Subject: Folding quadcopter for survey and light delivery

Hello,

We are a small precision workshop. We sell field equipment from a catalogue to colleges, survey labs and small contractors. They are asking for a folding quadcopter with retractable landing legs, for carrying cameras, sensors and small parcels. We expect to build 500 a year.

The rotor axes should be 690 mm apart on the diagonal, the class that our flight settings and training are written for. It should lift a 2 kg payload and hover for 30 minutes without one. Ready to fly, but without payload, it should weigh no more than 4 kg.

Customers' camera and parcel mounts have split clamps for two parallel 10 mm rods at 60 mm centres, so please provide these. A full load hangs centrally below the battery and needs 120 mm of height above the ground. The battery is our stock six-cell pack: 22.2 V, 10 Ah, 78 x 164 x 57 mm and 1.2 kg, with an XT120 connector.

For transport it must fold by hand, without tools and with its propellers on, to fit a shelf space 850 mm wide, 500 mm deep and 400 mm high, standing on its legs. Once opened, the arms must not be able to fold in flight.

In the air the skids must rise at least 180 mm, out of the camera's view, within 6 seconds. Students land hard: allow for 3 g at full load with sideways drift. It flies outdoors in dry weather.

Two people do our final assembly with hand tools, and our smallest cutter for sheet parts is 2.4 mm.

Regards,
Product manager

## Design

**What the loads are**

I budget 3.1 kg empty, so 5.1 kg with the payload. Each rotor then carries 5.1 x 9.81 / 4 = 12.5 N in hover. For control I want twice that, 25 N. The rotors peak at 28 N, and I size the arms for this.

The worst landing puts 5.1 x 9.81 x 3 / 2 = 75 N on each leg. If the rubber feet grip at 0.8, drift adds 60 N sideways. The foot stands 41 mm outboard of the hip pin and 233 mm below it, so the hip sees 75 x 0.041 + 60 x 0.233 = 17 N m. This sets the whole leg drive.

**Rotors that fit the diagonal and the shelf**

Neighbouring axes are 690 / √2 = 488 mm apart. Rotors of 450 mm leave 38 mm between discs. 400 mm would leave 88, but need 151 W in ideal hover at 3.1 kg and about 400 W with real losses. At 3.5 kg, which the parts as sized may reach, that becomes 480 W, and the pack's 222 Wh would be gone in 28 minutes. The 450 mm rotors take 480 x 400 / 450 = 427 W there, so half an hour takes 213 Wh.

The bought 4114 motors peak at 0.7 N m and 6,500 rpm, which is 476 W. With half of that in the wake, a rotor gives (238² x 2 x 1.225 x 0.159)^(1/3) = 28 N. I pitch the blades at about 155 mm a turn, which by my estimate loads the motors up to that point.

One-piece propellers lose on the shelf. Turned along the folded arms, they would make the aircraft 1,110 mm wide; turned across them, neighbours would collide. So each blade hinges 24 mm from the shaft, on a steel sleeve clamped between a milled hub and strap. At full speed it pulls about 650 N there, which bends the sleeve at some 80 MPa, against 240 at yield. The blades are moulded in PA6-GF30 round brass bushes.

**Which way the arms fold**

From its pivot to the mount's nose an arm is 346 mm long, and the pivots stand 250 mm above the ground. Folding down, it would hit the ground. Folding up, it would stand about 600 mm high. So the arms swing level, 45 degrees about upright posts, until each pair points sideways.

The posts stand between two 2 mm plates, 22 mm apart. A clip 46 mm out from the post holds the tube at the plates' edge. Full thrust gives 28 x 252 / 46 = 153 N at the post and 181 N at the clip, so the clip's upper jaw is stiff and only its lower finger springs. A second clip holds the arm folded.

The frame's plates and the arms' tubes are phenolic laminate. It is lighter than aluminium and insulates the boards that stand 4 mm off it. Inside corners are 1.5 mm or more in radius, within reach of the 2.4 mm cutter; the 2.2 mm spacer holes are drilled. The 16 x 14 mm arm tube carries 28 x 242 / 166 = 41 MPa at the clip. Stiffness is the weaker point: at 10 GPa the motor end rises about 11 mm at full thrust.

**Keeping an open arm open**

With this choice of spin, the motors' reaction pushes all four arms the folding way. Reversing all four rotors would turn the steady torque round, but a knock could still fold an arm. A snap clip alone holds by friction and a small barb, so I add a positive latch.

A leaf spring under the lower plate pushes an aluminium bolt up through a slot, 29 mm from the post, behind a heel on the arm's swivel. Peak motor torque puts 0.7 / 0.029 = 24 N on it. Someone folding the arm with the latch forgotten, at 34 N on the motor, puts on about 350 N. That goes straight into the slot's flank, not through the leaf. It is 350 / (6 x 2) = 29 MPa on average, but an estimated 120 MPa at the slot's edge, as the heel pushes above the plate. Whether the laminate bears that has to be worked out from its edgewise crushing strength. To fold, one hand draws the leaf down while the other swings the arm.

A rough pull could bend a free leaf for good, leave the bolt below the heel and let the arm fold in flight. So an aluminium stop, screwed on beside each tab, catches it after 5.8 mm, when the bolt is just clear of the heel. With 1.9 mm of preset the leaf then carries 3 x 193,000 x 0.23 x 7.7 / 39² = 670 MPa at its root, against about 960 at yield in hard-rolled 301.

**Legs that lift lightly and land hard**

A gearmotor on the hip pin would have to hold 17 N m through its teeth. Instead, an N20 gearmotor turns an M4 x 0.7 screw. Its brass nut drives a slotted fork on the leg through acetal blocks. The thread rises 3.6 degrees, less than its greased friction angle of about 8, so it locks itself.

With the leg down, the slot lies only 14 degrees off the screw. The landing puts 17 / 0.0154 = 1,100 N across the blocks and into the housing's jaws, but only 1,100 x sin 14° = 270 N along the screw.

In lifting, 0.02 N m at the motor gives about 27 N at the nut after thread and hub friction. At the worst point of the stroke this acts on a lever of 9.5 mm. That is 0.26 N m, or about 0.2 after friction in the shoes and blocks. The leg needs an estimated 0.13. Two tension springs per leg help most early in the stroke. The nut travels 21 mm, which is 30 turns, or 4 seconds at 450 rpm. Hall switches end the stroke. If one fails on the way up, the spring struts bottom at 85 degrees.

**Payload and balance**

Two 10 x 8 mm rails run in rubber grommets at 60 mm centres. The full load hangs from their free lengths ahead of and behind the frame, so that it stays central under the battery. Against a light load at the nose, tray and battery slide up to 55 mm aft. That is 1.2 x 55 = 66 kg mm, enough for about 0.4 kg there; 2 kg on the nose can't be balanced.

**What is worth a mould at 500 a year**

Clips, swivels, mounts and their caps come in fours or eights, so a year takes 2,000 to 4,000 of each. I mould them in PA6-GF30 and shape each so that one tool serves all four arms. The motor mount has 2 mm walls and 1 degree of draft. Its bulkhead leans 4 degrees, so the mould halves can shut on each other there without a slide.

Retract housings and leg sockets come in twos and carry the landing, so they are milled from 6061-T6. Plates are routed, tubes sawn, and the canopy is formed from ABS sheet.

**Wiring through a fold**

Power and signal run inside each arm tube and leave it between the swivel's two cheeks, with a slack loop at the post. The tube is pinned by two short pins instead of one long one, so that the XT30 plug can pass.

All motors at their peak draw about 96 A. The XT120 plug takes 120 A briefly and 60 A steadily; hover at full load needs about 38 A. It sits on a tongue behind the frame, where a hand can pull it as the main switch.

**Order of assembly and service**

The lower plate gets its boards, latches, posts and latch stops first. Each arm is built aside and lowered onto its post. Retracts and rails follow from below, then the top plate, legs and struts, electronics, canopy, propellers and battery. Holes of 5.2 mm in the top plate let a driver reach the screws of rails and retracts, so with the canopy off these come out of the closed frame, the retracts once their struts are unpinned and their leads unplugged.

**Check against the brief**

- Diagonal 690 mm: met.
- 2 kg payload: to be tested; calculated thrust is about twice the loaded weight, if the blades' estimated pitch suits the motors.
- 30 minutes' hover: to be tested, and at risk. At 3.5 kg empty the rotors take 400 x (3.5 / 3.1)^1.5 x 400 / 450 = 427 W, or 31 minutes without payload, which is only 4 % to spare with the pack run empty, so the hover power has to be measured and the weight brought down: 3.1 kg would take 356 W, or 37 minutes. At full load expect about 16 minutes.
- 4 kg empty: to be weighed; I budget 3.1 kg, and the parts as sized may come nearer 3.5.
- Rods, 10 mm at 60 mm centres: met; but behind the frame a clamp has only 21 mm of free rail. If the customers' clamps are wider, which I have to ask, the rails must grow aft.
- 120 mm under the battery: met, 144 mm below the strap's buckle.
- Shelf space: met, about 760 x 440 x 342 mm, with each outboard blade swung back by hand.
- Folding by hand: met in layout; it takes two hands. Locked when open: met, by a bolt at each arm, which at peak torque puts only 120 x 24 / 350 = 8 MPa on the slot's edge, and whose leaf stays below yield when its tab is pulled against the stop.
- Skids up 180 mm in 6 s: 217 mm, met; the calculated 4 s is to be timed.
- 3 g landing with drift: to be tested. The skid sees 48 N x 128 mm / 58 mm³ = 106 MPa beside its tee, the leg tube 13.8 N m / 166 mm³ = 83 MPa just below its liner, and the end of the fork's slot an estimated 195 MPa against 240 at yield. At 3.5 kg empty these stresses rise by 8 %. Phenolic laminate breaks in bending at about 100 to 135 MPa, so skids and leg tubes are wrapped carbon-fibre tubes, which bear several times that but cost more. Of these the fork is the weakest point; the lower plate, which takes the 17 N m from the retract housings, has yet to be calculated.
- Dry weather: no rain seals needed; motors and retracts are unsealed. Summer heat at the speed controllers and dust on the lead screws need a trial.
- Hand tools: met, with a hand press for dowels and standoffs. 500 a year: not shown until two people's assembly hours are timed.
- 2.4 mm cutter: met by the plates, missed by the limit boards, whose 2.2 mm slots must be widened to 2.4 mm.
- Arm flexing of 11 mm may disturb the flight controller; its tuning is to be tested. If that fails, the arm tubes must be carbon fibre too.

design.py (build123d, millimetres) builds the pieces and their assembly, and ends with product, the parts list, where each made piece names the folder of its shop programs. Its other words: bodies: what moves as one, the first standing still; joins: how the copies of a body hold; joints: a tree, each at 0 in the pose drawn; stops: copies that meet at the end of a range; loops: pins that close a linkage; couples: gears, screws, belts and cables; springs: their two ends; cables: drawn only; order: each copy with the way it comes from, and how far; show: about six seconds of the product at work; limbs: a latch, tab or flap that bends as part of its piece; carries: the load of its use; yearly: how many are made in a year; spec: the ratings, loads, sizes and flows of such a product; drives: what moves each axis; tools: tool points with their payload; balances: it walks, flies, swims or balances. Part 1 of 3:

FILE: design.py
"""Folding carbon quadcopter with retractable legs: 690 mm diagonal, 450 mm folding propellers, 6S 10 Ah."""
import math
from functools import cache

from build123d import *


ADD, CUT, KEEP = Mode.ADD, Mode.SUBTRACT, Mode.INTERSECT
FRONT = Plane(origin=(0, 0, 0), x_dir=(1, 0, 0), z_dir=(0, -1, 0))  # sketches in x and z, depth toward -y
DRAFT, EDGE, LEAD_IN, TAPPED, PRESS = 1, 0.3, 0.5, 6.5, 0.02  # draft in degrees, chamfers on turned edges and on mouths, depth of blind tapped holes, interference in reamed holes
M16, M2, M25, M3, M4 = 1.6, 2, 2.5, 3, 4
FREE_M16, FREE_M2, FREE_M25, FREE_M3, SINK_M16, SINK_M25, SINK_M3 = 1.8, 2.2, 2.7, 3.2, 3.3, 4.8, 5.8
PILOT = 2  # for 2.5 mm thread-forming screws
PIN, DOWEL, FREE_DOWEL = 2, 2.5, 2.6  # spring pins; dowels, and the holes that they turn or slip in
TUBE_D, ROD_D, TUBE_WALL = 16, 10, 1

ARM_Z, PLATE, GAP = 250, 2, 22
FLOOR_Z, CEILING_Z = ARM_Z - GAP / 2, ARM_Z + GAP / 2
BELLY_Z, DECK_Z = FLOOR_Z - PLATE, CEILING_Z + PLATE
PLATE_EDGE = [(20, 102), (30, 105), (63, 105), (65, 88), (88, 65), (89, 52), (98, 44)]
SPACER_Y, SPACER_D, SPACER_HEX, SPACER_FOOT = 96, 3.8, 5, 6
REAR_SPACER_X = 19  # the rear pair stands 7.5 mm clear of the main leads and their solder joints
END_WINDOW = [(-17, 46), (17, 46), (25, 62), (14, 76), (-14, 76), (-25, 62)]
TOP_WINDOW = [(-15, 46), (15, 46), (21, 58), (15, 68), (-15, 68), (-21, 58)]
SIDE_WINDOW = [(27, 21), (40, 21), (47, 14)]  # fingers reach the arms' plugs through it
VENT_YS, VENT = (75, 81, 87), (32, 3)
LEAD_HOLE_X, LEAD_HOLE_D, DRIVER_HOLE = 61.5, 10, 5.2
PLUG, PLUG_NOSE, PLUG_Y, PLUG_SCREW, PLUG_EAR, TONGUE = (24, 22, 11), 10, 124, 15.5, 5, 20  # the XT120 main plug lies on a tongue of the lower plate, clear of the frame
BOARD_LIFT, BOARD, BOARD_CORNER = 4, 1.6, 3
POWER_BOARD, POWER_FIX, LEG_BOARD, LEG_FIX = ((-22, 22), (-52, 58)), (18, 24), ((-16, 16), (-35, 35)), (12.5, 31)
SUPPLY_PAD, SENSE_AT, FEED_AT = (6, 52), (10, -47.5), (-12, -46.2)  # sockets, in the power board's own x and y
ARM_PLUG, ARM_NOSE, ARM_PLUG_AT, ARM_PINS, ARM_LEGS = (10.2, 11.5, 5.2), 5.5, (21.5, 10), (2.5, -8.5), (5.5, -3.5)  # XT30, with its pins and legs from the mating face
INLET_AT, COMMAND_AT, DRIVE_AT, LIMITS_AT = (0, -29.2), (0, 31), (-10.2, -4.9), (-12.2, 4.9)  # sockets, in the leg board's own x and y
ANTENNA_AT, SWITCH_AT = (53, 95), (-53, 95)
ANTENNA_D, SWITCH_D, SMA_THREAD, SWITCH_THREAD = 6.5, 8.2, (6.35, 0.706), (8, 0.75)  # 1/4-36 SMA bulkhead and M8 x 0.75 panel bush
WHIP_Z, WHIP_L, WHIP_BEARING = 14, 115, 78

# Arms: azimuth, sense of folding, sense of the rotor, and the hub's and blades' angles at rest
REACH, PIVOT_R, FOLD = 345, 47, 45
ARMS = {"front right": (-45, 1, -1, 53, (4, 1)), "front left": (-135, -1, 1, 129, (2, 4)), "rear left": (135, 1, -1, 53, (14, -5)), "rear right": (45, -1, 1, 124, (-31, -38))}
POST_D, SWIVEL_BORE, SWIVEL_BOSS, SWIVEL_CHEEK, SWIVEL_WIDE, SWIVEL_D = 5, 5.1, 13, 3.6, 17, 20.4
SWIVEL_FROM, SWIVEL_SEAT, SWIVEL_PIN, SWIVEL_TO = 12, 14, 25, 34
SWIVEL_PIN_L, SWIVEL_PIN_SUNK = 4, 0.15  # a short pin from above and one from below leave the bore free for the arm's plug
CLIP_OPEN, CLIP_FOLDED, CLIP_W, CLIP_TAIL, CLIP_SCREW, CLIP_KEY, CLIP_CORE = 46, 54, 20, 22.5, (5.5, 19), (4.6, 3, 1.5), 3
# The barb keeps the tube seated without play, and the arm's latch locks it there.
# Snapping in strains the finger by 1.05 %
FINGER_CENTRE, FINGER_R, FINGER_SLIT, FINGER_ROOT, FINGER_EYE, FINGER_TIP, CATCH, PRELOAD, BARB_R = (1.4, 0.2), 11, 1.5, 30, 1.4, -6.5, 0.85, 0.45, 0.6
JAW_TIP, CLIP_WAIST, CLIP_FOOT = -8, 17, 15.5
FINGER_POCKET, FINGER_POCKET_W, PARKING_POCKET_W, POCKET_CORNER = (18, 1), 22, 28, 2.5  # the finger dips 0.4 mm into the lower plate's pocket, whose floor then saves it from overload

# Arm latch, about the pivot post. The motor's reaction acts the folding way, so a sprung bolt stands up through the lower plate, square against the swivel's heel.
# Opening the arm runs the heel over the bolt's ramp; to fold it, a finger draws the leaf's tab down
LATCH_ANGLE, LATCH_R, LATCH_PLAY, LATCH_BEND, HEEL_RS, HEEL_ROOT_R = 18, 29, 0.4, 8, (24, 36), 3
BOLT, BOLT_FACE, BOLT_LAND, BOLT_RAMP = (6, 8, 4), 2.5, 4, 30
BOLT_SLOT, BOLT_SLOT_SHIFT, BOLT_SLOT_CORNER = (9.5, BOLT[1] + 0.2), 0.25, 1.5  # the slot's flanks take the bolt's load, and its ends let the bolt tilt with the leaf
LEAF, LEAF_W, LEAF_ROOT, LEAF_FREE, LEAF_RADIUS = 0.46, 12, 7, 3, 2  # when free, the leaf stands LEAF_FREE degrees up from its root, so that it presses on the plate
TAB_FROM, TAB_ANGLE, TAB_L, TAB_CORNER = 34, 35, 9, 4
STOP_R, STOP_L, STOP_WALL, STOP_SCREW, STOP_REACH, STOP_LEDGE, STOP_CORNER = 39, 7, (6.5, 12.5), 9, 3, (11.8, 13.8), 1.5  # the ledge catches the tab 5.8 mm down, with the bolt just clear of the heel

# Motor mount, about the rotor's axis at the height of the tube
MOUNT_END, COLLAR_TO, CLAMP_TO, TUBE_END, PEG_X, PEG_D = -80, -74, -42, -48, -58, 3
MOUNT_COLLAR_D, CLAMP_HALF, CLAMP_TOP, CLAMP_SIDE, CLAMP_FLAT, SPLIT = 23, 13.7, 11, 5, 7.5, 0.2
CLAMP_SCREWS = [(x, y) for x in (-69, -47.5) for y in (-10.8, 10.8)]
CAP_SEAT, CAP_HOLE_D, CAP_SPOTFACE = 4.5, 2.2, (4.6, 0.5)
CAP_HOLES = [(-57, 0), *((x, y) for x in (-68, -47) for y in (-4.2, 4.2))]
TRAY_TOP, TRAY_BOTTOM, WALL = 2.5, -6.5, 2
TRAY_EDGE = [(CLAMP_TO, CLAMP_HALF), (-33, 16), (-21, 22), (1, 22), (8, 20), (36, 19.5), (48, 11)]
NECK_TO, KEEL_TO, KEEL, GUSSET = -38.5, -23, 3.2, 2  # bulkhead and keels that carry the tray on the clamp
NOSE_FROM, NOSE_TOP, LUGS, LUG_Y = 33, 9.5, [((-4, -1), 2.5), ((-12.5, -9.5), 1.5)], (20.2, 21.8)
INSIDE_R, BEND_R, NOSE_FOOT_R = WALL / 2, 2 * WALL, 0.5  # inside corners: under the deck and in the nose, at the walls' bends, and beside the motor plate's end
NOSE_ROOM = [(34.7, 20.6), (48.5, 10.9)], [(35.5, 12.2), (41, 8.3)]  # foot and crest of the nose's hollow
SHUT_OFF, CAP_GAP = 4, 0.2  # the bulkhead and its lead window lean so many degrees, as the mould's halves shut on each other there
TRAY_SEAM_X, SEAM, SEAM_DEPTH = -19, 0.6, 0.4
MOTOR_PLATE_EDGE = [(-38, 13.8), (-33, 15.4), (-21, 21.4), (1, 21.4), (8, 19.4), (32.5, 18.5)]
PLATE_SCREWS = [(x, side * y) for x, y in ((-33.5, 11.5), (28, 14)) for side in (-1, 1)]
LEAD_SLOT_X, LEAD_SLOT = -29, (11, 7)
ESC, ESC_X, TIE_XS, TIE_W, TIE, TIE_PLAY = (46, 24, 8), 1, (-16, 18), 2.5, 1, 0.4
BUNDLE_X, LEAD_D = -2, 2  # a third tie gathers the spare phase leads under the speed controller
ARM_TUBE = REACH + TUBE_END - PIVOT_R - SWIVEL_SEAT

# Outrunner 4114, a bought unit, from its base upward: four M3 on 25 mm below, two M3 at 12 mm on top
MOTOR_Z = TRAY_TOP + PLATE
MOTOR_D, BASE_D, BASE_FOOT_D, BASE_H, BASE_NOTCH, MOTOR_PCD = 47, 46, 40, 5, 2, 25
RING_Z, RING_H, RING_WALL = 7.5, 19, 1
BELL_Z, BELL_RIM, BELL_ROOM, BELL_CROWN, BELL_TOP, BELL_BOSS, SPOKES, SPOKE_W = RING_Z + RING_H, 30, 29.5, 35.5, 37, 18, 6, 5.5
STATOR_D, STATOR_Z, STATOR_H, STATOR_BORE, SLOTS, POLES, AIR_GAP, END_TURN = 41, 10.5, 14, 13, 24, 22, 0.4, 3.5
SHAFT_D, SHAFT_L, BEARING_D, BEARING_H, BEARING_ZS = 4, 53.5, 9, 4, (2.5, 25)
GROOVE_D, ECLIP, SHIM, SHIM_D, CLIP_ROOM = 3.2, 0.6, 0.5, 5.2, 16

# Folding propeller. Each blade pulls 650 N through its moulded-in bush on a steel sleeve that is let into hub and strap and clamped by its screw; a wave washer gives the hinge's friction.
HUB_FOOT, HUB_H, HUB_CROWN, HUB_FOOT_D, HUB_CROWN_D = 1.5, 5, 1, 22, 28
HUB_SCREW, HUB_SEAT, HINGE_R, HUB_END_R, HUB_HALF, HUB_EYE, HUB_BORE = 6, 2.8, 24, 7, 13, 4.5, SHAFT_D + 0.1
ROOT_H, ROOT_R, ROOT_HOLE, ROOT_HOLE_X, ROOT_PAD_R = 5, 7.5, 3, 10.5, 5
ROOT_HEEL, GATE_PAD, GATE_PAD_D = 1, 1, 3.4  # the gate is cut off on a pad that stands out of the eye's crown and carries nothing
ROOT_BUSH_D, ROOT_BUSH_GROOVE = 6.6, (6.2, 1.3)
STRAP_W, STRAP_H, STRAP_DISC, STRAP_ARCH, STRAP_BORE = 8, 3.5, 2, 1, SHAFT_D + 0.3
HINGE_D, HINGE_BORE, HINGE_PILOT, WASHER, WASHER_D = 5, 3.1, 0.8, 0.5, 10
WAVE, WAVE_STRIP = 0.6, 0.2  # pressed from 1.0 to this height, the wave washer gives 12 N and 0.02 N m
HUB_Z = BELL_TOP + HUB_FOOT
BLADE_Z = HUB_Z + HUB_H + WASHER + ROOT_H / 2
STRAP_Z = BLADE_Z + ROOT_H / 2 + WASHER + WAVE
HINGE_L = STRAP_Z - HUB_Z - HUB_H + 2 * HINGE_PILOT
# Sections: station, leading edge, trailing edge, pitch angle, rise, thickness, land at the edges.
# Their centres rise 1.3 degrees from the hinge, along the sum of lift and pull, so that the two cancel each other's moment at the eye at every speed.
BLADE_NECK = [(10, 8, -8, 0, 0, ROOT_H, ROOT_H), (20, 9.8, -11.2, 8, -0.5, 3.8, 2.6), (28, 12, -18, 16, 0, 3.3, 1.1), (35, 13, -24, 20, 1, 3, 0.9)]
BLADE_SPAN = [BLADE_NECK[-1], (75, 12.2, -20.5, 14, 1.8, 2.3, 0.9), (115, 11.1, -16.5, 10.1, 2.6, 1.8, 0.9), (155, 9.8, -12.5, 7.8, 3.4, 1.5, 0.9), (195, 8.5, -8.5, 6.4, 4.1, 1.3, 0.9)]
BLADE_TIP = [BLADE_SPAN[-1], (198, 7.9, -7.5, 6.4, 4.1, 1.2, 0.9), (200, 6.5, -5.8, 6.4, 4.1, 1.1, 0.9), (201, 4.8, -4, 6.4, 4.1, 1.1, 0.9)]

# Canopy: corners of its right half
RIM_Z, ROOF_Z, SHELL = 267, 324, 1
CORNERS = dict(chin=(26, -121, RIM_Z), nose=(20, -108, 283), jaw=(63, -95, RIM_Z), shoulder=(49, -69, 301), brow=(25, -30, 319), crown=(32, -6, ROOF_Z), elbow=(96, -15, 295),
               temple=(77, 0, 314), flank=(113, -32, RIM_Z), hip=(86, 55, 309), heel=(117, 38, RIM_Z), ridge=(43, 78, 318), nape=(20, 58, ROOF_Z), haunch=(72, 98, RIM_Z), tail=(26, 108, 291), stern=(28, 121, RIM_Z))
FACETS = ["nose shoulder jaw", "shoulder jaw flank", "shoulder elbow temple", "shoulder brow temple", "crown temple hip", "temple hip flank", "hip heel haunch", "hip ridge tail", "haunch stern tail"]
CROSS_FACETS = ["chin nose", "nose brow", "brow crown", "crown nape", "nape ridge", "ridge tail", "tail stern"]
POCKET_Z, POCKET_DRAFT, POCKET_FLOOR = 281.2, 10, 1.2
POCKETS = [[(59, -42), (59, -110), (140, -110), (140, -6)], [(78, 32), (84, 25.5), (120, 12), (120, 120), (78, 57.5)]]  # 15 mm for a fingertip on both sides of each nut
CANOPY_POSTS = [(side * x, y) for x, y in ((73, -48), (87, 45.5)) for side in (-1, 1)]
CANOPY_POST_D, CANOPY_HOLE, STUD, THUMB_D, THUMB_H = 6, 3.4, 5.5, 9.5, 8
THUMB_FOOT_D, THUMB_NECK_D, THUMB_NECK, THUMB_TAPPED, DIMPLE = 7.5, 5.5, (1, 2.5), 5.9, 1.2
PUCK_D, PUCK_H, PUCK_Y, PAD, PAD_CORNER = 68, 16, 6, 2, 4

# Rails and battery
RAIL_X, RAIL_DROP, RAIL_NOSE, RAIL_L, RAIL_CAP_L = 30, 13, -206, 330, 9  # 10 mm rails at 60 mm centres, the usual gimbal mount
RAIL_Z = BELLY_Z - RAIL_DROP
HANGER_Y, HANGER_D, HANGER_BORE, HANGER_W, HANGER_SCREW, HANGER_TAPPED = 90, 22, 14, 6, 7.5, 5.5
# Tray and battery slide 8 mm forward, or 55 mm aft against a load on the rails' nose. Each way their grommets stop on those of the frame's hangers,
# before anything reaches the retracts or their leads.
TRAY_HANGER_YS = (-72, 25)
TRAY_Z, TRAY, STUD_Y, STUD_D = RAIL_Z - RAIL_DROP - PLATE, (84, 172), -38, 4.22
BATTERY, CUSHION, BELT_YS, BELT_W, BELT = (78, 164, 57), 4, (-52, 42), 20, 1.5
BATTERY_Z = TRAY_Z - CUSHION - BATTERY[2]
PORT_X, PORT_YS, RADIO_PORT_Y = 16, (-30, -20, -10, 10, 20, 30), 18
CONTROLLER, RECEIVER, RADIO, RECEIVER_AT, RADIO_AT = (50, 82, 16), (25, 47, 14), (26, 52, 11), (-55, -41), (57, 43)

# Legs, about the pin of the right one, which lies outboard of the tube's axis
HIP_X, HIP_Z, HIP_OFFSET, SPLAY, RETRACT, SKID_Z = 97, 233, 6, 12, 78, 10
LEG = (HIP_Z - HIP_OFFSET * math.sin(math.radians(SPLAY)) - SKID_Z) / math.cos(math.radians(SPLAY))
SOCKET_TOP, SOCKET_SEAT, SOCKET_RING, SOCKET_END, SOCKET_R, SOCKET_BACK, SOCKET_EAR, SOCKET_SCREW, SOCKET_SPLIT = 17.5, 19.5, 22.5, 33, 11, 11, 15, 11.5, 0.25
FORK_IN, FORK_OUT, HIP_PIN, HIP_BORE, HIP_EYE, HIP_EYE_DROP, FORK_ROOM = 3.6, 7.6, 3, 3.03, 10, 2.3, 0.6  # the fork's eye stands in a notch of the lower plate
# Down-lock: with the leg down, the fork's slot lies only LOCK_ANGLE off the screw. A 3 g landing with drift (17 N m) then puts 1100 N across the slide blocks
# and the nut into the housing's jaws, at 155 MPa, and at most 270 N along the screw. The fork would bind only at a friction coefficient of 0.55, twice that of dry acetal.
LEVER_DROP, LEVER_L, SLOT_OFFSET, SLOT_END, SLOT_CORNER, LOCK_ANGLE, SLIDE_PLAY = 11, 19, 7.5, 2.5, 3, 14, 0.06
FORK_EDGE = [(-HIP_EYE, 12.5), (-HIP_EYE, HIP_EYE_DROP), (4, -6.7), (LEVER_L, 0.5), (LEVER_L, 14)]  # from the pin, along and across the slot
NUT, TRUNNION_D, SHOE_H, MAGNET = (6, 6.8, 7), 5.5, 4, (2, 3)
SLIDE_BLOCK, SLIDE_CORNER, SLIDE_BORE = (7.5, 4, 8), 1, TRUNNION_D + 0.03
HOUSING_HALF, HOUSING_FROM, HOUSING_END, HOUSING_NOSE, HOUSING_SWEEP, HOUSING_FLANGE, CHEEK = 11.5, -50, -29, 12, 17, 5, FORK_OUT + 0.2
HOUSING_KEEL, JAW_END = [(HOUSING_END, -17.5), (-21, -23), (-15, -23), (-11, -19.5)], 9.5  # the jaws are deepest where the nut stands with the leg down
HOUSING_TOP = BELLY_Z - HIP_Z
HOUSING_SCREWS, HOUSING_DOWELS, DOWEL_L = [(x, y) for x in (-45.5, -25.5) for y in (-8.5, 8.5)], [(-47, 0), (-24, 0)], 6
BULKHEAD, CHAMBER_D, BUSH_D, BUSH_FLANGE, BUSH_FLANGE_D = (-21, -19), 9.5, 7, 1, 9
GEARMOTOR, GEARMOTOR_BOSS, GEARMOTOR_SCREW, TERMINAL = (24, 12, 10), 4, 4.5, 1.5  # N20: two M1.6 at 9 mm round a 4 mm boss
END_PLATE, END_PLATE_H, END_PLATE_SCREW, END_PLATE_SINK = 3, 12, 8.75, 1.7
GEARMOTOR_X, THRUST_X = HOUSING_END - END_PLATE, BULKHEAD[0] - BUSH_FLANGE
SCREW_HUB, SCREW_HUB_D, JOURNAL_D, JOURNAL_TO = (HOUSING_END + WASHER, THRUST_X - 0.1), 8, 5, -18.8
SCREW_GRUB_X, SCREW_THREAD, SCREW_PITCH, SCREW_TIP, SCREW_PILOT_D, CENTRE_HOLE = -25.3, (-17.7, 10), 0.7, 11.2, 3.1, 1.6
LIMIT_BOARD, LIMIT_CORNER, LIMIT_SCREWS, LIMIT_SCREW_RISE, LIMIT_SOCKET = ((-29, 13.5), (-11.5, 2.8)), 2, (-13, 6), 8, (-25.2, -4.3)
# A Hall switch trips with the magnet 3 mm away, give or take 0.7. Slots let the board shift, so that both legs rise equally; each stroke has 1.4 mm to spare.
SENSOR_PAST, LIMIT_SHIFT = 3, 0.8
LINER_D, LINER_BORE, LINER_L, SOCKET_PIN, TEE_PIN = 13.8, 10, 30, 3, 19
TEE_SEAT, TEE_TOP, TEE_D, TEE_BAR_D, TEE_HALF = 8, 29, 20.4, 13.6, 24
LEG_TUBE = round(LEG - TEE_SEAT - SOCKET_SEAT, 1)
SKID_L, BUFFER_L, BUFFER_SEAT = 328, 23, 19
COLLAR_DROP, COLLAR_ARM, COLLAR_H, COLLAR_D, COLLAR_NECK, COLLAR_LUG, PINCH_X = 123, 20.5, 5, 20, 6.3, 4, -11.8

# Spring struts: the two of a leg stand parallel
ANCHOR_X, ANCHOR_Z, ANCHOR_W, ANCHOR_SCREWS, STRUT_Y = 116, 254, 6, (86, 94), 9
YOKE_D, YOKE_SEAT, YOKE_BRIDGE, YOKE_END, SLEEVE_D, SLEEVE_L, PLUNGER_D = 11, 5, 9, 14, 9, 77, 6.5
# Up-stop: should a Hall switch or its lead fail, the plungers bottom on the spring seats, with the nut still on its thread and the skid well under the blades.
UP_STOP = 85
SLEEVE_WALL, PLUNGER_WALL, PLUNGER_EDGE, SEAT_FLANGE, SEAT_SPIGOT = 1, 0.5, 0.1, 1, 2
EYE_NECK, EYE_TOP, SPRING_D, SPRING_WIRE = 11, 17, 5, 0.5
SPRING_FREE, SPRING_COILS = 68, 120
YOKE_CROWN, YOKE_GAP, YOKE_FORK, YOKE_BORE = 5, 6, ANCHOR_W + 0.2, SLEEVE_D + 0.1


def mirrored(half):
    """An outline from its half at +y."""
    return [*half, *((x, -y) for x, y in reversed(half))]


def quartered(quarter):
    right = [*quarter, *((x, -y) for x, y in reversed(quarter))]
    return [*right, *((-x, y) for x, y in reversed(right))]


def four(x, y):
    return [(a * x, b * y) for a in (-1, 1) for b in (-1, 1)]


def polar(r, angle):
    return r * math.cos(math.radians(angle)), r * math.sin(math.radians(angle))


def outline(points, plane=Plane.XY, radius=0):
    if sum(a[0] * b[1] - b[0] * a[1] for a, b in zip(points, [*points[1:], points[0]])) < 0:
        points = points[::-1]
    with BuildSketch(plane) as sketch:
        Polygon(*points, align=None)
        if radius:
            fillet(sketch.vertices(), radius)
    return sketch.sketch


def prism(points, start, end, plane=Plane.XY, mode=ADD, radius=0, taper=0):
    extrude(outline(points, plane.offset(start), radius), abs(end - start), dir=plane.z_dir * math.copysign(1, end - start), taper=taper, mode=mode)


def block(xs, ys, zs, mode=ADD, radius=0, taper=0):
    prism([(xs[0], ys[0]), (xs[1], ys[0]), (xs[1], ys[1]), (xs[0], ys[1])], *zs, mode=mode, radius=radius, taper=taper)


def rounds(d, start, end, spots=((0, 0),), plane=Plane.XY, mode=ADD, taper=0):
    """Cylinders or drafted cones of diameter d at start."""
    way = plane.z_dir * math.copysign(1, end - start)
    with Locations(*(Plane(plane.from_local_coords((*spot, start)), x_dir=plane.x_dir, z_dir=way) for spot in spots)):
        foot, length = (Align.CENTER, Align.CENTER, Align.MIN), abs(end - start)
        if taper:
            Cone(d / 2, d / 2 - length * math.tan(math.radians(taper)), length, align=foot, mode=mode)
        else:
            Cylinder(d / 2, length, align=foot, mode=mode)


def holes(d, start, end, spots=((0, 0),), plane=Plane.XY, taper=0):
    rounds(d, start, end, spots, plane, CUT, taper)


def turned(profile, axis=Axis.Z, mode=ADD):
    """Revolves a profile of (diameter, place along the axis)."""
    points = [(d / 2, z) if axis == Axis.Z else (z, d / 2) for d, z in profile]
    revolve(outline(points, FRONT), axis, mode=mode)


def lead_ins(d, at, way, spots=((0, 0),), plane=Plane.XY, size=LEAD_IN):
    """Chamfers the mouths of holes that start at that height and run that way."""
    holes(d + 2 * size, at, at + way * size, spots, plane, taper=45)


def tube(d, wall, length):
    with BuildPart() as piece:
        rounds(d, 0, length)
        holes(d - 2 * wall, 0, length)
    return piece.part


def spot(place, x=0, y=0, z=0):
    return [round(v, 3) for v in (place * Pos(x, y, z)).position]


def way(place, x, y, z):
    return [round(v, 4) for v in (place * Pos(x, y, z)).position - place.position]


# Places
FLIP = Rot(180, 0, 0)
PIVOTS = [Rot(0, 0, arm[0]) * Pos(PIVOT_R, 0, ARM_Z) for arm in ARMS.values()]
MOUNTS = [pivot * Pos(REACH - PIVOT_R, 0, 0) for pivot in PIVOTS]
MOTORS = [mount * Pos(0, 0, MOTOR_Z) for mount in MOUNTS]
ROTORS = [motor * Rot(0, 0, arm[3] - arm[0]) for motor, arm in zip(MOTORS, ARMS.values())]
HINGES = [rotor * Rot(0, 0, half) * Pos(HINGE_R, 0, 0) for rotor in ROTORS for half in (0, 180)]
SWEEPS = [angle for arm in ARMS.values() for angle in arm[4]]
BLADES = [hinge * Pos(0, 0, BLADE_Z) * Rot(0, 0, sweep) for hinge, sweep in zip(HINGES, SWEEPS)]
OPEN_CLIPS = [pivot * Pos(CLIP_OPEN, 0, 0) * Rot(0, 0, 90 + 90 * arm[1]) for pivot, arm in zip(PIVOTS, ARMS.values())]
FOLDED_CLIPS = [pivot * Rot(0, 0, FOLD * arm[1]) * Pos(CLIP_FOLDED, 0, 0) * Rot(0, 0, 90 - 90 * arm[1]) for pivot, arm in zip(PIVOTS, ARMS.values())]
LATCHES = [pivot * Rot(0, 0, LATCH_ANGLE * arm[1]) * Pos(0, 0, BELLY_Z - ARM_Z) for pivot, arm in zip(PIVOTS, ARMS.values())]
BOLTS = [latch * Pos(LATCH_R, 0, 0) * Rot(0, 0, 90 - 90 * arm[1]) for latch, arm in zip(LATCHES, ARMS.values())]
LATCH_STOPS = [latch * Pos(STOP_R, 0, 0) * Rot(0, 0, 90 - 90 * arm[1]) for latch, arm in zip(LATCHES, ARMS.values())]
STOP_SPOTS = [tuple(spot(place, 0, STOP_SCREW)[:2]) for place in LATCH_STOPS]
CLIP_HOLES = [(side * CLIP_SCREW[0], CLIP_SCREW[1]) for side in (-1, 1)]
CLIP_SCREWS = [tuple(spot(clip, *at)[:2]) for clip in OPEN_CLIPS + FOLDED_CLIPS for at in CLIP_HOLES]
PIVOT_SPOTS = [tuple(spot(pivot)[:2]) for pivot in PIVOTS]
SPACER_SPOTS = [(0, -SPACER_Y), (-REAR_SPACER_X, SPACER_Y), (REAR_SPACER_X, SPACER_Y)]
HANGER_SPOTS = [(x + dx, y) for x, y in four(RAIL_X, HANGER_Y) for dx in (-HANGER_SCREW, HANGER_SCREW)]
TRAY_HANGERS = [(x, y) for x in (-RAIL_X, RAIL_X) for y in TRAY_HANGER_YS]
TRAY_SPOTS = [(x + dx, y) for x, y in TRAY_HANGERS for dx in (-HANGER_SCREW, HANGER_SCREW)]
HOUSING_SPOTS, DOWEL_SPOTS = ([(side * (HIP_X + x), side * y) for side in (1, -1) for x, y in spots] for spots in (HOUSING_SCREWS, HOUSING_DOWELS))
PLUG_SPOTS = [(side * PLUG_SCREW, PLUG_Y - PLUG[1] / 2) for side in (-1, 1)]
ANCHOR_SPOTS = [(side * x, 0) for side in (1, -1) for x in ANCHOR_SCREWS]
MOTOR_SPOTS = [polar(MOTOR_PCD / 2, angle) for angle in (45, 135, 225, 315)]
SIDES = [Rot(0, 0, 0), Rot(0, 0, 180)]
HIPS = [side * Pos(HIP_X, 0, HIP_Z) for side in SIDES]
DRIVES = [hip * Pos(0, 0, -LEVER_DROP) for hip in HIPS]
LEGS = [hip * Rot(0, -SPLAY, 0) * Pos(-HIP_OFFSET, 0, 0) for hip in HIPS]
FEET = [leg * Pos(0, 0, -LEG) for leg in LEGS]
POWER_PLACE, LEG_BOARD_PLACE = Pos(0, 0, FLOOR_Z + BOARD_LIFT), Pos(0, 0, BELLY_Z - BOARD_LIFT) * Rot(0, 180, 0)
LIMIT_PLACES = [drive * Pos(0, HOUSING_HALF, 0) * Rot(-90, 0, 0) for drive in DRIVES]
ARM_SOCKETS = [Pos(math.copysign(ARM_PLUG_AT[0], x), math.copysign(ARM_PLUG_AT[1], y), 0) * Rot(0, 0, math.copysign(90, -x)) for x, y in PIVOT_SPOTS]  # on the power board


def nut_place(lift):
    """Where the fork's slot crosses the screw with the leg lifted so far."""
    slope = math.radians(LOCK_ANGLE + lift)
    return (SLOT_OFFSET - LEVER_DROP * math.cos(slope)) / math.sin(slope)


def strut(lift):
    """Length and lean of a spring strut with the leg lifted so far."""
    x, _, z = spot(HIPS[0] * Rot(0, -SPLAY - lift, 0), COLLAR_ARM - HIP_OFFSET, 0, -COLLAR_DROP)
    return math.hypot(x - ANCHOR_X, ANCHOR_Z - z), math.degrees(math.atan2(x - ANCHOR_X, ANCHOR_Z - z))


NUT_DOWN, NUT_UP = nut_place(0), nut_place(RETRACT)
STRUT_L, STRUT_LEAN = strut(0)
SLEEVE_TOP = YOKE_SEAT + SEAT_FLANGE
SPRING_L = STRUT_L - EYE_TOP - SLEEVE_TOP - SEAT_SPIGOT
PLUNGER_L = round(strut(UP_STOP)[0] - EYE_NECK - SLEEVE_TOP - SEAT_SPIGOT, 1)
YOKES = [side * Pos(ANCHOR_X, 0, ANCHOR_Z) * Rot(0, -STRUT_LEAN, 0) for side in SIDES]
STRUTS = [yoke * Pos(0, y, 0) for yoke in YOKES for y in (-STRUT_Y, STRUT_Y)]


# Centre frame
def plate_blank(end_window, tongue=()):
    prism([*quartered(PLATE_EDGE), *tongue], 0, PLATE, radius=3)
    for side in (-1, 1):
        prism([(x, side * y) for x, y in end_window], 0, PLATE, mode=CUT, radius=4)
    holes(FREE_M25, 0, PLATE, CLIP_SCREWS + PIVOT_SPOTS)
    holes(FREE_M2, 0, PLATE, SPACER_SPOTS)


def finger_pockets():
    """Those of the parking clips run out at the plate's edge."""
    with BuildSketch(Plane.XY.offset(PLATE), mode=Mode.PRIVATE) as pockets:
        for clips, width in ((OPEN_CLIPS, FINGER_POCKET_W), (FOLDED_CLIPS, PARKING_POCKET_W)):
            with Locations(*(Pos(0, 0, -ARM_Z) * clip for clip in clips)):
                RectangleRounded(width, FINGER_POCKET[0], POCKET_CORNER)
    return pockets.sketch


def make_lower_plate():
    with BuildPart() as piece:
        plate_blank(END_WINDOW, [(-TONGUE, PLUG_Y), (TONGUE, PLUG_Y)])
        with BuildSketch():
            with Locations(*(Pos(0, 0, -ARM_Z) * clip * Pos(0, CLIP_SCREW[1], 0) for clip in OPEN_CLIPS + FOLDED_CLIPS)):
                SlotOverall(*CLIP_KEY[:2])
            with Locations(*(Pos(0, 0, -BELLY_Z) * latch * Pos(LATCH_R + BOLT_SLOT_SHIFT, arm[1] * (BOLT[1] / 2 - BOLT_FACE), 0) for latch, arm in zip(LATCHES, ARMS.values()))):
                RectangleRounded(*BOLT_SLOT, BOLT_SLOT_CORNER)
        extrude(amount=PLATE, mode=CUT)
        extrude(finger_pockets(), -FINGER_POCKET[1], mode=CUT)
        for side in (-1, 1):
            block((side * (HIP_X - HIP_EYE), side * (HIP_X + HIP_EYE)), (-FORK_OUT - FORK_ROOM, FORK_OUT + FORK_ROOM), (0, PLATE), CUT, radius=1.5)
        holes(FREE_M25, 0, PLATE, HANGER_SPOTS + HOUSING_SPOTS + PLUG_SPOTS + STOP_SPOTS)
        holes(FREE_DOWEL, 0, PLATE, DOWEL_SPOTS)
        holes(STUD_D, 0, PLATE, four(*POWER_FIX) + four(*LEG_FIX))
        holes(ANTENNA_D, 0, PLATE, [ANTENNA_AT])
        holes(SWITCH_D, 0, PLATE, [SWITCH_AT])
    return piece.part


def make_top_plate():
    with BuildPart() as piece:
        plate_blank(TOP_WINDOW)
        for side in (-1, 1):
            prism(mirrored([(side * x, y) for x, y in SIDE_WINDOW]), 0, PLATE, mode=CUT, radius=4)
        with BuildSketch():
            with Locations(*((0, side * y) for y in VENT_YS for side in (-1, 1))):
                SlotOverall(*VENT)
        extrude(amount=PLATE, mode=CUT)
        holes(FREE_M25, 0, PLATE, CANOPY_POSTS + ANCHOR_SPOTS)
        holes(LEAD_HOLE_D, 0, PLATE, [(-LEAD_HOLE_X, 0), (LEAD_HOLE_X, 0)])
        holes(DRIVER_HOLE, 0, PLATE, HANGER_SPOTS + HOUSING_SPOTS)  # rails and retracts come off with this plate on
    return piece.part


SPACER_PROFILE = [(SPACER_D - 2 * EDGE, GAP), (SPACER_D, GAP - EDGE), (SPACER_D, SPACER_FOOT)]


def make_spacer():
    with BuildPart() as piece:
        with BuildSketch():
            RegularPolygon(SPACER_HEX / 2, 6, major_radius=False)
        extrude(amount=SPACER_FOOT)
        turned([(0, GAP), *SPACER_PROFILE, (0, SPACER_FOOT)])
        holes(M2, 0, TAPPED)
        holes(M2, GAP, GAP - TAPPED)
    return piece.part


def make_pivot_post():
    with BuildPart() as piece:
        rounds(POST_D, 0, GAP)
        chamfer(piece.edges().filter_by(GeomType.CIRCLE), EDGE)
        holes(M25, 0, TAPPED)
        holes(M25, GAP, GAP - TAPPED)
    return piece.part


def swivel_bore(mode=ADD):
    turned([(0, SWIVEL_SEAT), (TUBE_D + 0.05, SWIVEL_SEAT), (TUBE_D + 0.47, SWIVEL_TO - 0.5), (TUBE_D + 1.4, SWIVEL_TO), (0, SWIVEL_TO)], Axis.X, mode)


def swivel_moulding():
    """Two wide cheeks turn on the post; the arm's leads, plug and all, leave the tube between them. Each cheek ends in a heel for the latch, so that one socket serves all four arms."""
    high, boss = GAP / 2 - 0.1, SWIVEL_BOSS / 2
    clear, back = high - SWIVEL_CHEEK, -POST_D / 2 - 0.7
    heel = [tuple(spot(Rot(0, 0, LATCH_ANGLE), r, -BOLT_FACE - LATCH_PLAY)[:2]) for r in HEEL_RS]
    with BuildPart() as piece:
        for side in (-1, 1):
            prism([(-SWIVEL_BOSS, -high), (SWIVEL_TO + 1, -high), (SWIVEL_TO + 1, high), (-SWIVEL_BOSS, high)], 0, side * SWIVEL_D, FRONT, taper=0.6)
        with BuildSketch() as plan:
            Circle(boss)
            add(outline(mirrored([(0, boss), (SWIVEL_FROM + 2, SWIVEL_WIDE / 2), *heel])))
            fillet(plan.vertices().filter_by(lambda v: abs(v.X - heel[0][0]) < 0.01), HEEL_ROOT_R)
            split(bisect_by=Plane.YZ.offset(SWIVEL_TO), keep=Keep.BOTTOM)
        extrude(amount=high, both=True, mode=KEEP)
        rounds(SWIVEL_D, SWIVEL_FROM - 1, SWIVEL_TO, plane=Plane.YZ)
        for side in (-1, 1):
            prism([(back, -clear), (SWIVEL_FROM, -clear), (SWIVEL_FROM, clear), (back, clear)], 0, side * SWIVEL_D, FRONT, CUT, radius=2, taper=-0.6)
        holes(TUBE_D - 2 * TUBE_WALL, SWIVEL_FROM - 2, SWIVEL_TO, plane=Plane.YZ)
        swivel_bore(CUT)
    return piece.part


def make_swivel_socket():
    with BuildPart() as piece:
        add(swivel_moulding())
        holes(SWIVEL_BORE, -GAP / 2, GAP / 2)
        holes(PIN, -GAP / 2, GAP / 2, [(SWIVEL_PIN, 0)])
    return piece.part


def make_arm_clip():
    """The stiff upper jaw takes the thrust. A slit frees the C-shaped finger, which bends all round the tube's back as this snaps over its barb. A key locates the clip in the lower plate."""
    r, high, tail = TUBE_D / 2 + 0.02, GAP / 2, CLIP_TAIL
    barb = (-math.sqrt(r * r - (r - CATCH) ** 2), CATCH + PRELOAD - r)
    back = lambda out, angle: tuple(centre + reach for centre, reach in zip(FINGER_CENTRE, polar(FINGER_R + out, angle)))
    with BuildPart() as piece:
        with BuildSketch(Plane.YZ, mode=Mode.PRIVATE) as profile:
            with BuildLine():
                Polyline((0, r), (-5.5, r), (JAW_TIP, r + 1), (JAW_TIP, high), (tail, high), (tail, 5), (CLIP_WAIST, 3), (CLIP_WAIST, -2.5), (tail, -5.5), (tail, -high), (CLIP_FOOT, -high), (CLIP_FOOT, -7),
                         back(FINGER_SLIT, -10))
                ThreePointArc(back(FINGER_SLIT, -10), back(FINGER_SLIT, 0), back(FINGER_SLIT, FINGER_ROOT))
                Line(back(FINGER_SLIT, FINGER_ROOT), back(0, FINGER_ROOT))
                ThreePointArc(back(0, FINGER_ROOT), back(0, 0), back(0, -98))
                Polyline(back(0, -98), (FINGER_TIP, -r - 1.8), (FINGER_TIP, -r - 0.4), barb)
                TangentArc((0, -r), barb, tangent=(-1, 0))
                ThreePointArc((0, -r), (r, 0), (0, r))
            make_face()
            fillet(vertices().sort_by_distance(barb)[0], BARB_R)
            with Locations(back(FINGER_EYE - 0.05, FINGER_ROOT)):
                Circle(FINGER_EYE, mode=CUT)
        for side in (-1, 1):
            extrude(profile.sketch, CLIP_W / 2, dir=(side, 0, 0), taper=0.5)
        with BuildSketch(Plane.XY.offset(1 - high)):
            with Locations((0, CLIP_SCREW[1])):
                SlotOverall(CLIP_KEY[0] - 0.15, CLIP_KEY[1] - 0.15)
        extrude(amount=-1 - CLIP_KEY[2])
        chamfer(piece.edges().group_by(Axis.Z)[0], EDGE)
        holes(PILOT, -high, high, CLIP_HOLES)
        holes(CLIP_CORE, high, WALL - high, [(0, CLIP_SCREW[1])])
    return piece.part


def make_latch_leaf():
    """It lies under the lower plate, held by the pivot post's screw and clocked by the bolt in its slot."""
    bend = Axis((TAB_FROM, 0, -LEAF - LEAF_RADIUS), (0, 1, 0))
    with BuildPart() as piece:
        with BuildSketch():
            Circle(LEAF_W / 2)
            Rectangle(TAB_FROM, LEAF_W, align=(Align.MIN, Align.CENTER))
        extrude(amount=-LEAF)
        end = piece.faces().sort_by(Axis.X)[-1]
        revolve(end, bend, TAB_ANGLE)
        extrude(end.rotate(bend, TAB_ANGLE), TAB_L)
        fillet(piece.faces().sort_by(Axis.X)[-1].edges().sort_by(SortBy.LENGTH)[:2], TAB_CORNER)
        holes(FREE_M25, -LEAF, 0)
        holes(FREE_M2, -LEAF, 0, [(LATCH_R, 0)])
    return piece.part


def make_latch_bolt():
    """Its square face looks toward the open arm, and its ramp starts below the plate's face."""
    length, width, high = BOLT
    back, foot = width - BOLT_FACE, high - (width - BOLT_LAND) * math.tan(math.radians(BOLT_RAMP))
    with BuildPart() as piece:
        prism([(-BOLT_FACE, 0), (back, 0), (back, foot), (BOLT_LAND - BOLT_FACE, high), (-BOLT_FACE, high)], -length / 2, length / 2, Plane.YZ)
        holes(M2, 0, high)
    return piece.part


def make_latch_stop():
    """It hangs beside the leaf's tab, and its ledge catches the tab before a rough pull can bend the leaf for good."""
    (near, far), (ledge, foot) = STOP_WALL, STOP_LEDGE
    with BuildPart() as piece:
        with BuildSketch(Plane.YZ) as profile:
            Polygon((-STOP_REACH, -foot), (far, -foot), (far, 0), (near, 0), (near, -ledge), (-STOP_REACH, -ledge), align=None)
            fillet(profile.vertices().sort_by_distance((near, -ledge))[0], STOP_CORNER)
        extrude(amount=STOP_L / 2, both=True)
        holes(M25, 0, -TAPPED, [(0, STOP_SCREW)])
    return piece.part


def make_arm_tube():
    with BuildPart() as piece:
        rounds(TUBE_D, 0, ARM_TUBE, plane=Plane.YZ)
        holes(TUBE_D - 2 * TUBE_WALL, 0, ARM_TUBE, plane=Plane.YZ)
        holes(PIN, -TUBE_D, TUBE_D, [(SWIVEL_PIN - SWIVEL_SEAT, 0)])
        holes(PEG_D, -TUBE_D, 0, [(ARM_TUBE + PEG_X - TUBE_END, 0)])
    return piece.part


# Motor mount
def clamp_half(side, end=CLAMP_TO):
    """Half of the split clamp on the arm tube, above (1) or below (-1) its axis."""
    section = [(CLAMP_HALF, SPLIT), (CLAMP_HALF - 0.1, CLAMP_SIDE), (CLAMP_FLAT, CLAMP_TOP)]
    prism([(a * y, side * z) for a in (1, -1) for y, z in section[::a]], COLLAR_TO, end, Plane.YZ)
    rounds(MOUNT_COLLAR_D, MOUNT_END, COLLAR_TO + 1, plane=Plane.YZ)
    block((MOUNT_END, end), (-20, 20), (side * SPLIT, side * 20), KEEP, taper=DRAFT)


def clamp_room(side, mode=CUT):
    """The tube's seat and the pockets that keep the clamp's walls even."""
    turned([(0, MOUNT_END - 1), (TUBE_D + 1, MOUNT_END - 1), (TUBE_D + 1, MOUNT_END), (TUBE_D, MOUNT_END + 0.5), (TUBE_D, TUBE_END - 0.15), (TUBE_D - 2 * TUBE_WALL, TUBE_END),
            (TUBE_D - 2 * TUBE_WALL, CLAMP_TO - WALL - 0.15), (0, CLAMP_TO - WALL)], Axis.X, mode)
    for y in (-10.8, 10.8):
        block((-65, -51.5), (y - 1, y + 1), (0, side * 3.8), mode, taper=DRAFT)


UNDER_DECK, LEAD_WAY = TRAY_TOP - WALL, TUBE_D / 2 - TUBE_WALL
ESC_Z, TIE_SEAT = UNDER_DECK - ESC[2], TRAY_TOP - TIE - 0.1


def bulkhead(z):
    """A point (x, z) of the bulkhead's leaning face."""
    return CLAMP_TO + CAP_GAP + (z + SPLIT) * math.tan(math.radians(SHUT_OFF)), z


def behind_bulkhead(bottom, top, mode=CUT, x=MOUNT_END, half=20):
    """The room on the clamp's side of that face."""
    prism([(x, bottom), bulkhead(bottom), bulkhead(top), (x, top)], -half, half, FRONT, mode)


def lead_notch():
    """Carries the tube's bore on to the bulkhead."""
    with BuildPart() as notch:
        rounds(2 * LEAD_WAY, CLAMP_TO - WALL - 1, NECK_TO, plane=Plane.YZ)
        behind_bulkhead(-CLAMP_TOP, 0, KEEP)
    return notch.part

def inside_walls(top, mode=ADD):
    with BuildSketch(Plane.XY.offset(TRAY_BOTTOM)) as inside:
        add(outline(mirrored(TRAY_EDGE)))
        offset(amount=-WALL, kind=Kind.INTERSECTION)
        split(bisect_by=Plane.YZ.offset(NECK_TO))
        fillet(inside.vertices().sort_by(Axis.X)[2:], BEND_R)
    extrude(inside.sketch, top - TRAY_BOTTOM, dir=(0, 0, 1), taper=DRAFT, mode=mode)


def nose_room():
    """The nose's hollow follows its facets, and runs out into the tray's walls."""
    with BuildPart() as room:
        loft([outline(mirrored(half), Plane.XY.offset(z)) for half, z in zip(NOSE_ROOM, (UNDER_DECK - WALL, NOSE_TOP - WALL))])
        fillet(room.edges().sort_by(Axis.Z)[4:], INSIDE_R)
        inside_walls(NOSE_TOP, KEEP)
    return room.part


def keels():
    with BuildPart() as pair:
        for side in (-1, 1):
            block((NECK_TO - 1, KEEL_TO), (side * (LEAD_WAY - 0.5), side * (LEAD_WAY + KEEL)), (UNDER_DECK + 0.5, -CLAMP_TOP), taper=DRAFT)
        prism([(NECK_TO - 1, 1.5 - CLAMP_TOP), (NECK_TO + 6, 1.5 - CLAMP_TOP), (KEEL_TO, -2), (KEEL_TO, TRAY_TOP), (NECK_TO - 1, TRAY_TOP)], -20, 20, FRONT, KEEP)
    return pair.part


def tray_room():
    """The hollow under the deck, where the speed controller lies, round the keels and the screw bosses. The leads pass between the keels."""
    with BuildPart() as room:
        inside_walls(UNDER_DECK)
        with BuildSketch(Plane.XY.offset(TRAY_TOP - 1)):
            with Locations(*((x, y + math.copysign(5, y)) for x, y in PLATE_SCREWS)):
                SlotCenterToCenter(10, 6, rotation=90)
        extrude(amount=TRAY_TOP - TRAY_BOTTOM - 3, dir=(0, 0, -1), taper=DRAFT, mode=CUT)
        add(keels(), mode=CUT)
        block((CLAMP_TO - WALL, KEEL_TO + 1), (-LEAD_WAY, LEAD_WAY), (UNDER_DECK, -CLAMP_TOP), taper=-DRAFT)
        behind_bulkhead(-CLAMP_TOP, TRAY_TOP)
        roof = room.faces().group_by(Axis.Z)[-1].sort_by(SortBy.AREA)[-1]
        fillet(roof.edges().sort_by(Axis.X)[1:], INSIDE_R)
        add(nose_room())
    return room.part


def tie_grooves(mode=CUT):
    """The ties that hold the speed controller cross the deck in these, under the motor plate, and drop through a slot at each end."""
    wide, reach = TIE_W / 2 + TIE_PLAY, ESC[1] / 2 + 2 * TIE
    for x in (*TIE_XS, BUNDLE_X):
        prism([(x - wide, TIE_SEAT), (x + wide, TIE_SEAT), (x + wide, TRAY_TOP + 1), (x - wide, TRAY_TOP + 1)], -reach, reach, FRONT, mode, radius=TIE_PLAY)
        for side in (-1, 1):
            block((x - wide, x + wide), (side * ESC[1] / 2, side * reach), (UNDER_DECK, TRAY_TOP), mode)


def make_motor_mount():
    """The clamp runs on into a bulkhead and two keels under the deck."""
    wide = max(y for _, y in TRAY_EDGE)
    with BuildPart() as piece:
        clamp_half(-1, NECK_TO)
        prism(mirrored(TRAY_EDGE), TRAY_TOP, TRAY_BOTTOM, taper=DRAFT)
        prism([(CLAMP_TO, TRAY_TOP), (NECK_TO, TRAY_TOP), (CLAMP_TO + 1, TRAY_TOP + GUSSET), (CLAMP_TO, TRAY_TOP + GUSSET)], -CLAMP_HALF, CLAMP_HALF, FRONT)
        behind_bulkhead(-SPLIT, TRAY_TOP + GUSSET)
        foot = [(NOSE_FROM, 19.3), (35.9, 19.3), (47.8, 10.9)]
        crest = [(NOSE_FROM + 0.6, 13.5), (35.5, 13.5), (42, 8.9)]
        loft([outline(mirrored(foot), Plane.XY.offset(TRAY_TOP)), outline(mirrored(crest), Plane.XY.offset(NOSE_TOP))])
        fillet(piece.edges().sort_by_distance((NOSE_FROM, 0, TRAY_TOP))[0], NOSE_FOOT_R)
        add(keels())
        add(tray_room(), mode=CUT)
        for side in (-1, 1):
            block((CLAMP_TO - 2.5, NECK_TO + 1), (side * (LEAD_WAY + KEEL), side * (LEAD_WAY + KEEL + 1.5)), (-SPLIT - WALL, -CLAMP_TOP), CUT, taper=-DRAFT)
            for xs, high in LUGS:
                block(xs, [side * y for y in LUG_Y], (TRAY_BOTTOM, TRAY_BOTTOM - high), radius=0.6, taper=DRAFT)
            block((TRAY_SEAM_X - SEAM / 2, TRAY_SEAM_X + SEAM / 2), (side * (wide - SEAM_DEPTH), side * (wide + 1)), (TRAY_TOP, TRAY_BOTTOM), CUT, taper=-DRAFT)
        clamp_room(-1)
        add(lead_notch(), mode=CUT)
        rounds(PEG_D - 0.1, -TUBE_D / 2 - 0.5, 1 - TUBE_D / 2, [(PEG_X, 0)])
        holes(BEARING_D + 1, 0, TRAY_TOP)
        holes(6.5, 0, TRAY_TOP, MOTOR_SPOTS)
        with BuildSketch():
            with Locations((LEAD_SLOT_X, 0)):
                SlotOverall(*LEAD_SLOT, rotation=90)
        extrude(amount=TRAY_TOP, mode=CUT)
        tie_grooves()
        holes(PILOT, -CLAMP_TOP, TRAY_TOP, CLAMP_SCREWS + PLATE_SCREWS)
    return piece.part


def make_mount_cap():
    with BuildPart() as piece:
        clamp_half(1)
        clamp_room(1)
        holes(5.2, CAP_SEAT, CLAMP_TOP, CLAMP_SCREWS, taper=-DRAFT)
        for x, y in CLAMP_SCREWS:
            block((x - 2.4, x + 2.4), (y, y * 1.5), (CAP_SEAT, CLAMP_TOP), CUT, taper=-DRAFT)
        holes(FREE_M25, 0, CLAMP_TOP, CLAMP_SCREWS)
        holes(CAP_SPOTFACE[0], CLAMP_TOP, CLAMP_TOP - CAP_SPOTFACE[1], CAP_HOLES)
        holes(CAP_HOLE_D, CLAMP_TOP, CLAMP_TOP - 1.8, CAP_HOLES)
    return piece.part


def make_motor_plate():
    with BuildPart() as piece:
        prism(mirrored(MOTOR_PLATE_EDGE), 0, PLATE, radius=2)
        holes(FREE_M25, 0, PLATE, PLATE_SCREWS)
        holes(FREE_M3, 0, PLATE, MOTOR_SPOTS)
        holes(BEARING_D + 1, 0, PLATE)
        with BuildSketch():
            with Locations((LEAD_SLOT_X, 0)):
                SlotOverall(*LEAD_SLOT, rotation=90)
        extrude(amount=PLATE, mode=CUT)
    return piece.part


# Outrunner
BASE_TOP, SEAT, RING_BORE, BELL_FOOT = BEARING_ZS[1] + BEARING_H, BEARING_D + 0.02, MOTOR_D - 2 * RING_WALL, STATOR_Z + STATOR_H + 0.2


def make_motor_base():
    rim, low, high = RING_Z - 0.5, *BEARING_ZS
    outside = [(BASE_FOOT_D, 0), (BASE_FOOT_D, 1), (BASE_D, BASE_H - 1), (BASE_D, rim), (BASE_D - 3, rim), (BASE_D - 3, BASE_H), (STATOR_BORE + 3, BASE_H), (STATOR_BORE + 3, STATOR_Z),
               (STATOR_BORE - 0.04, STATOR_Z), (STATOR_BORE - 0.04, BASE_TOP)]
    inside = [(SEAT, BASE_TOP), (SEAT, high), (7.5, high), (7.5, low + BEARING_H), (SEAT, low + BEARING_H), (SEAT, low), (CLIP_ROOM, low), (CLIP_ROOM, 0)]
    with BuildPart() as piece:
        turned(outside + inside)
        with BuildSketch():
            with PolarLocations(15, 4):
                SlotOverall(13, 7, rotation=90)
        extrude(amount=BASE_H, mode=CUT)
        with BuildSketch(Plane.YZ.offset(-BASE_D)):
            with Locations((0, BASE_NOTCH + 2)):
                SlotOverall(9, 4)
        extrude(amount=BASE_D - 15, mode=CUT)
        holes(M3, 0, BASE_H, MOTOR_SPOTS)
    return piece.part


def make_bell():
    """Six arched spokes from the rim to the boss."""
    r, boss, bore = MOTOR_D / 2, BELL_BOSS / 2, RING_BORE / 2 - 1.3
    with BuildPart() as piece:
        with BuildSketch(FRONT):
            with BuildLine():
                ThreePointArc((r - 0.2, BELL_RIM - 1), (18, BELL_CROWN - 1.6), (boss - 1, BELL_CROWN))
                Line((boss - 1, BELL_CROWN), (boss - 1, BELL_CROWN - 3.5))
                ThreePointArc((boss - 1, BELL_CROWN - 3.5), (16.5, BELL_CROWN - 4), (bore, BELL_RIM - 2))
                Line((bore, BELL_RIM - 2), (r - 0.2, BELL_RIM - 1))
            make_face()
        revolve(axis=Axis.Z)
        with BuildSketch():
            with PolarLocations(r / 2 + 1, SPOKES):
                Rectangle(r, SPOKE_W)
        extrude(amount=BELL_TOP, mode=KEEP)
        turned([(RING_BORE - 0.04, BELL_FOOT), (RING_BORE - 0.04, BELL_Z), (MOTOR_D, BELL_Z), (MOTOR_D, BELL_RIM - 0.8), (MOTOR_D - 2, BELL_RIM), (2 * bore - 0.4, BELL_RIM), (2 * bore - 0.4, BELL_FOOT)])
        turned([(SHAFT_D, BELL_ROOM), (BELL_BOSS, BELL_ROOM), (BELL_BOSS, BELL_TOP - 0.5), (BELL_BOSS - 1, BELL_TOP), (SHAFT_D, BELL_TOP)])
        holes(M3, BELL_ROOM, BELL_TOP, [(-HUB_SCREW, 0), (HUB_SCREW, 0)])
    return piece.part


def make_rotor_ring():
    with BuildPart() as piece:
        turned([(MOTOR_D - 2 * EDGE, 0), (MOTOR_D, EDGE), (MOTOR_D, RING_H - EDGE), (MOTOR_D - 2 * EDGE, RING_H), (RING_BORE, RING_H), (RING_BORE, 0)])
    return piece.part


def make_motor_shaft():
    """Its clip bears through a shim on the lower bearing's inner ring only."""
    top = BEARING_ZS[0] - SHIM
    with BuildPart() as piece:
        rounds(SHAFT_D, 0, SHAFT_L)
        chamfer(piece.edges().filter_by(GeomType.CIRCLE), EDGE)
        turned([(GROOVE_D, top - ECLIP - 0.1), (SHAFT_D + 1, top - ECLIP - 0.1), (SHAFT_D + 1, top), (GROOVE_D, top)], mode=CUT)
    return piece.part


def make_stator():
    with BuildPart() as piece:
        with BuildSketch():
            Circle(STATOR_D / 2)
            Circle(STATOR_D / 2 - 1, mode=CUT)
            with PolarLocations(STATOR_D / 2, SLOTS, start_angle=180 / SLOTS):
                Rectangle(4, 1.4, mode=CUT)
            with PolarLocations(16, SLOTS):
                Rectangle(8, 1.6)
            Circle(13)
            Circle(STATOR_BORE / 2, mode=CUT)
        extrude(amount=STATOR_H)
    return piece.part


def make_winding():
    """24 coils, drawn by their end turns and the copper in the slots."""
    with BuildPart() as piece:
        for z in (-END_TURN, STATOR_H):
            turned([(26.4, z), (38.6, z), (38.6, z + END_TURN), (26.4, z + END_TURN)])
        with BuildSketch(Plane.XY.offset(STATOR_H + 1)):
            with PolarLocations(16, SLOTS, start_angle=180 / SLOTS):
                Rectangle(8, 0.8)
        extrude(amount=END_TURN, mode=CUT)
        with BuildSketch():
            with PolarLocations(16.3, SLOTS, start_angle=180 / SLOTS):
                Rectangle(5.6, 1.8)
        extrude(amount=STATOR_H)
    return piece.part


def make_magnet_ring():
    with BuildPart() as piece:
        with BuildSketch():
            Circle(RING_BORE / 2 - 0.02)
            Circle(STATOR_D / 2 + AIR_GAP, mode=CUT)
            with PolarLocations(STATOR_D / 2 + AIR_GAP, POLES):
                Rectangle(2.2, 1, mode=CUT)
        extrude(amount=STATOR_H)
    return piece.part


# Propeller
HINGE_SPOTS, HUB_SPOTS = ([(-x, 0), (x, 0)] for x in (HINGE_R, HUB_SCREW))


def make_hub():
    top = HUB_H + HUB_CROWN
    with BuildPart() as piece:
        with BuildSketch() as plan:
            SlotCenterToCenter(2 * HINGE_R, 2 * HUB_END_R)
            Polygon(*quartered([(3.5, HUB_HALF), (15, HUB_END_R)])[::-1], align=None)
            fillet(plan.vertices().filter_by(lambda v: abs(v.X) < HINGE_R - 1), 5)
        extrude(amount=top)
        turned([(HUB_CROWN_D, HUB_H), (4 * HINGE_R, HUB_H), (4 * HINGE_R, top), (HUB_CROWN_D, top)], mode=CUT)
        rounds(HUB_FOOT_D, 0, -HUB_FOOT)
        holes(HUB_BORE, -HUB_FOOT, top)
        holes(M3, 0, HUB_H, HINGE_SPOTS)
        holes(HINGE_D, HUB_H - HINGE_PILOT, HUB_H, HINGE_SPOTS)
        holes(HUB_EYE, -HUB_FOOT, top, [(0, -8), (0, 8), (-13.5, 0), (13.5, 0)])
        holes(FREE_M3, -HUB_FOOT, top, HUB_SPOTS)
        holes(SINK_M3, HUB_SEAT, top, HUB_SPOTS)
    return piece.part


def make_hub_strap():
    """A raised bar on two discs."""
    with BuildPart() as piece:
        rounds(2 * HUB_END_R, 0, STRAP_DISC, HINGE_SPOTS)
        with BuildSketch(Plane.XY.offset(STRAP_ARCH)):
            SlotCenterToCenter(2 * HINGE_R, STRAP_W)
        extrude(amount=STRAP_H - STRAP_ARCH)
        fillet(piece.edges().filter_by(Axis.Z).filter_by(lambda edge: abs(abs(edge.center().Y) - STRAP_W / 2) < 0.01 and edge.center().Z < STRAP_DISC), 2.5)
        holes(FREE_M3, 0, STRAP_H, HINGE_SPOTS)
        holes(HINGE_D, 0, HINGE_PILOT, HINGE_SPOTS)
        holes(STRAP_BORE, 0, STRAP_H)
    return piece.part


HINGE_SLEEVE_D, HINGE_EDGE = HINGE_D - 0.04, 0.15


def make_hinge_sleeve():
    with BuildPart() as piece:
        rounds(HINGE_SLEEVE_D, 0, HINGE_L)
        chamfer(piece.edges().filter_by(GeomType.CIRCLE), HINGE_EDGE)
        holes(HINGE_BORE, 0, HINGE_L)
    return piece.part


def camber_line(row, hand):
    """Points from the leading to the trailing edge of a section, each with the thickness there."""
    x, lead, trail, pitch, rise, thick, land = row
    points = []
    for share in (0, 0.06, 0.17, 0.33, 0.55, 0.78, 1):
        y, swell = lead + (trail - lead) * share, 2.6 * math.sqrt(share) * (1 - share)
        arch = 4 * share * (1 - share) * (thick - land) * 0.6
        points.append((Vector(x, hand * y, y * math.tan(math.radians(pitch)) + rise + arch), land + (thick - land) * swell))
    return points


def aerofoil(row, hand):
    upper, lower = ([p + Vector(0, 0, side * t / 2) for p, t in camber_line(row, hand)] for side in (1, -1))
    steps = list(range(len(upper)))
    return Face(Wire([Edge.make_spline(upper, parameters=steps), Edge.make_line(upper[-1], lower[-1]), Edge.make_spline(lower[::-1], parameters=steps), Edge.make_line(lower[0], upper[0])]))


def root_bush_body(mode=ADD):
    (groove, wide), half = ROOT_BUSH_GROOVE, ROOT_H / 2
    side = [(0, half), (ROOT_BUSH_D, half), (ROOT_BUSH_D, wide / 2), (groove, wide / 2)]
    turned(side + [(d, -z) for d, z in reversed(side)], mode=mode)


ROOT_BUSH_BORE, GATE_X = HINGE_D + 0.02, -ROOT_HEEL - ROOT_R - GATE_PAD


def make_blade_bush():
    """It stands on a pin in the blade's mould; the nylon runs into its groove."""
    with BuildPart() as piece:
        root_bush_body()
        holes(ROOT_BUSH_BORE, -ROOT_H, ROOT_H)
    return piece.part
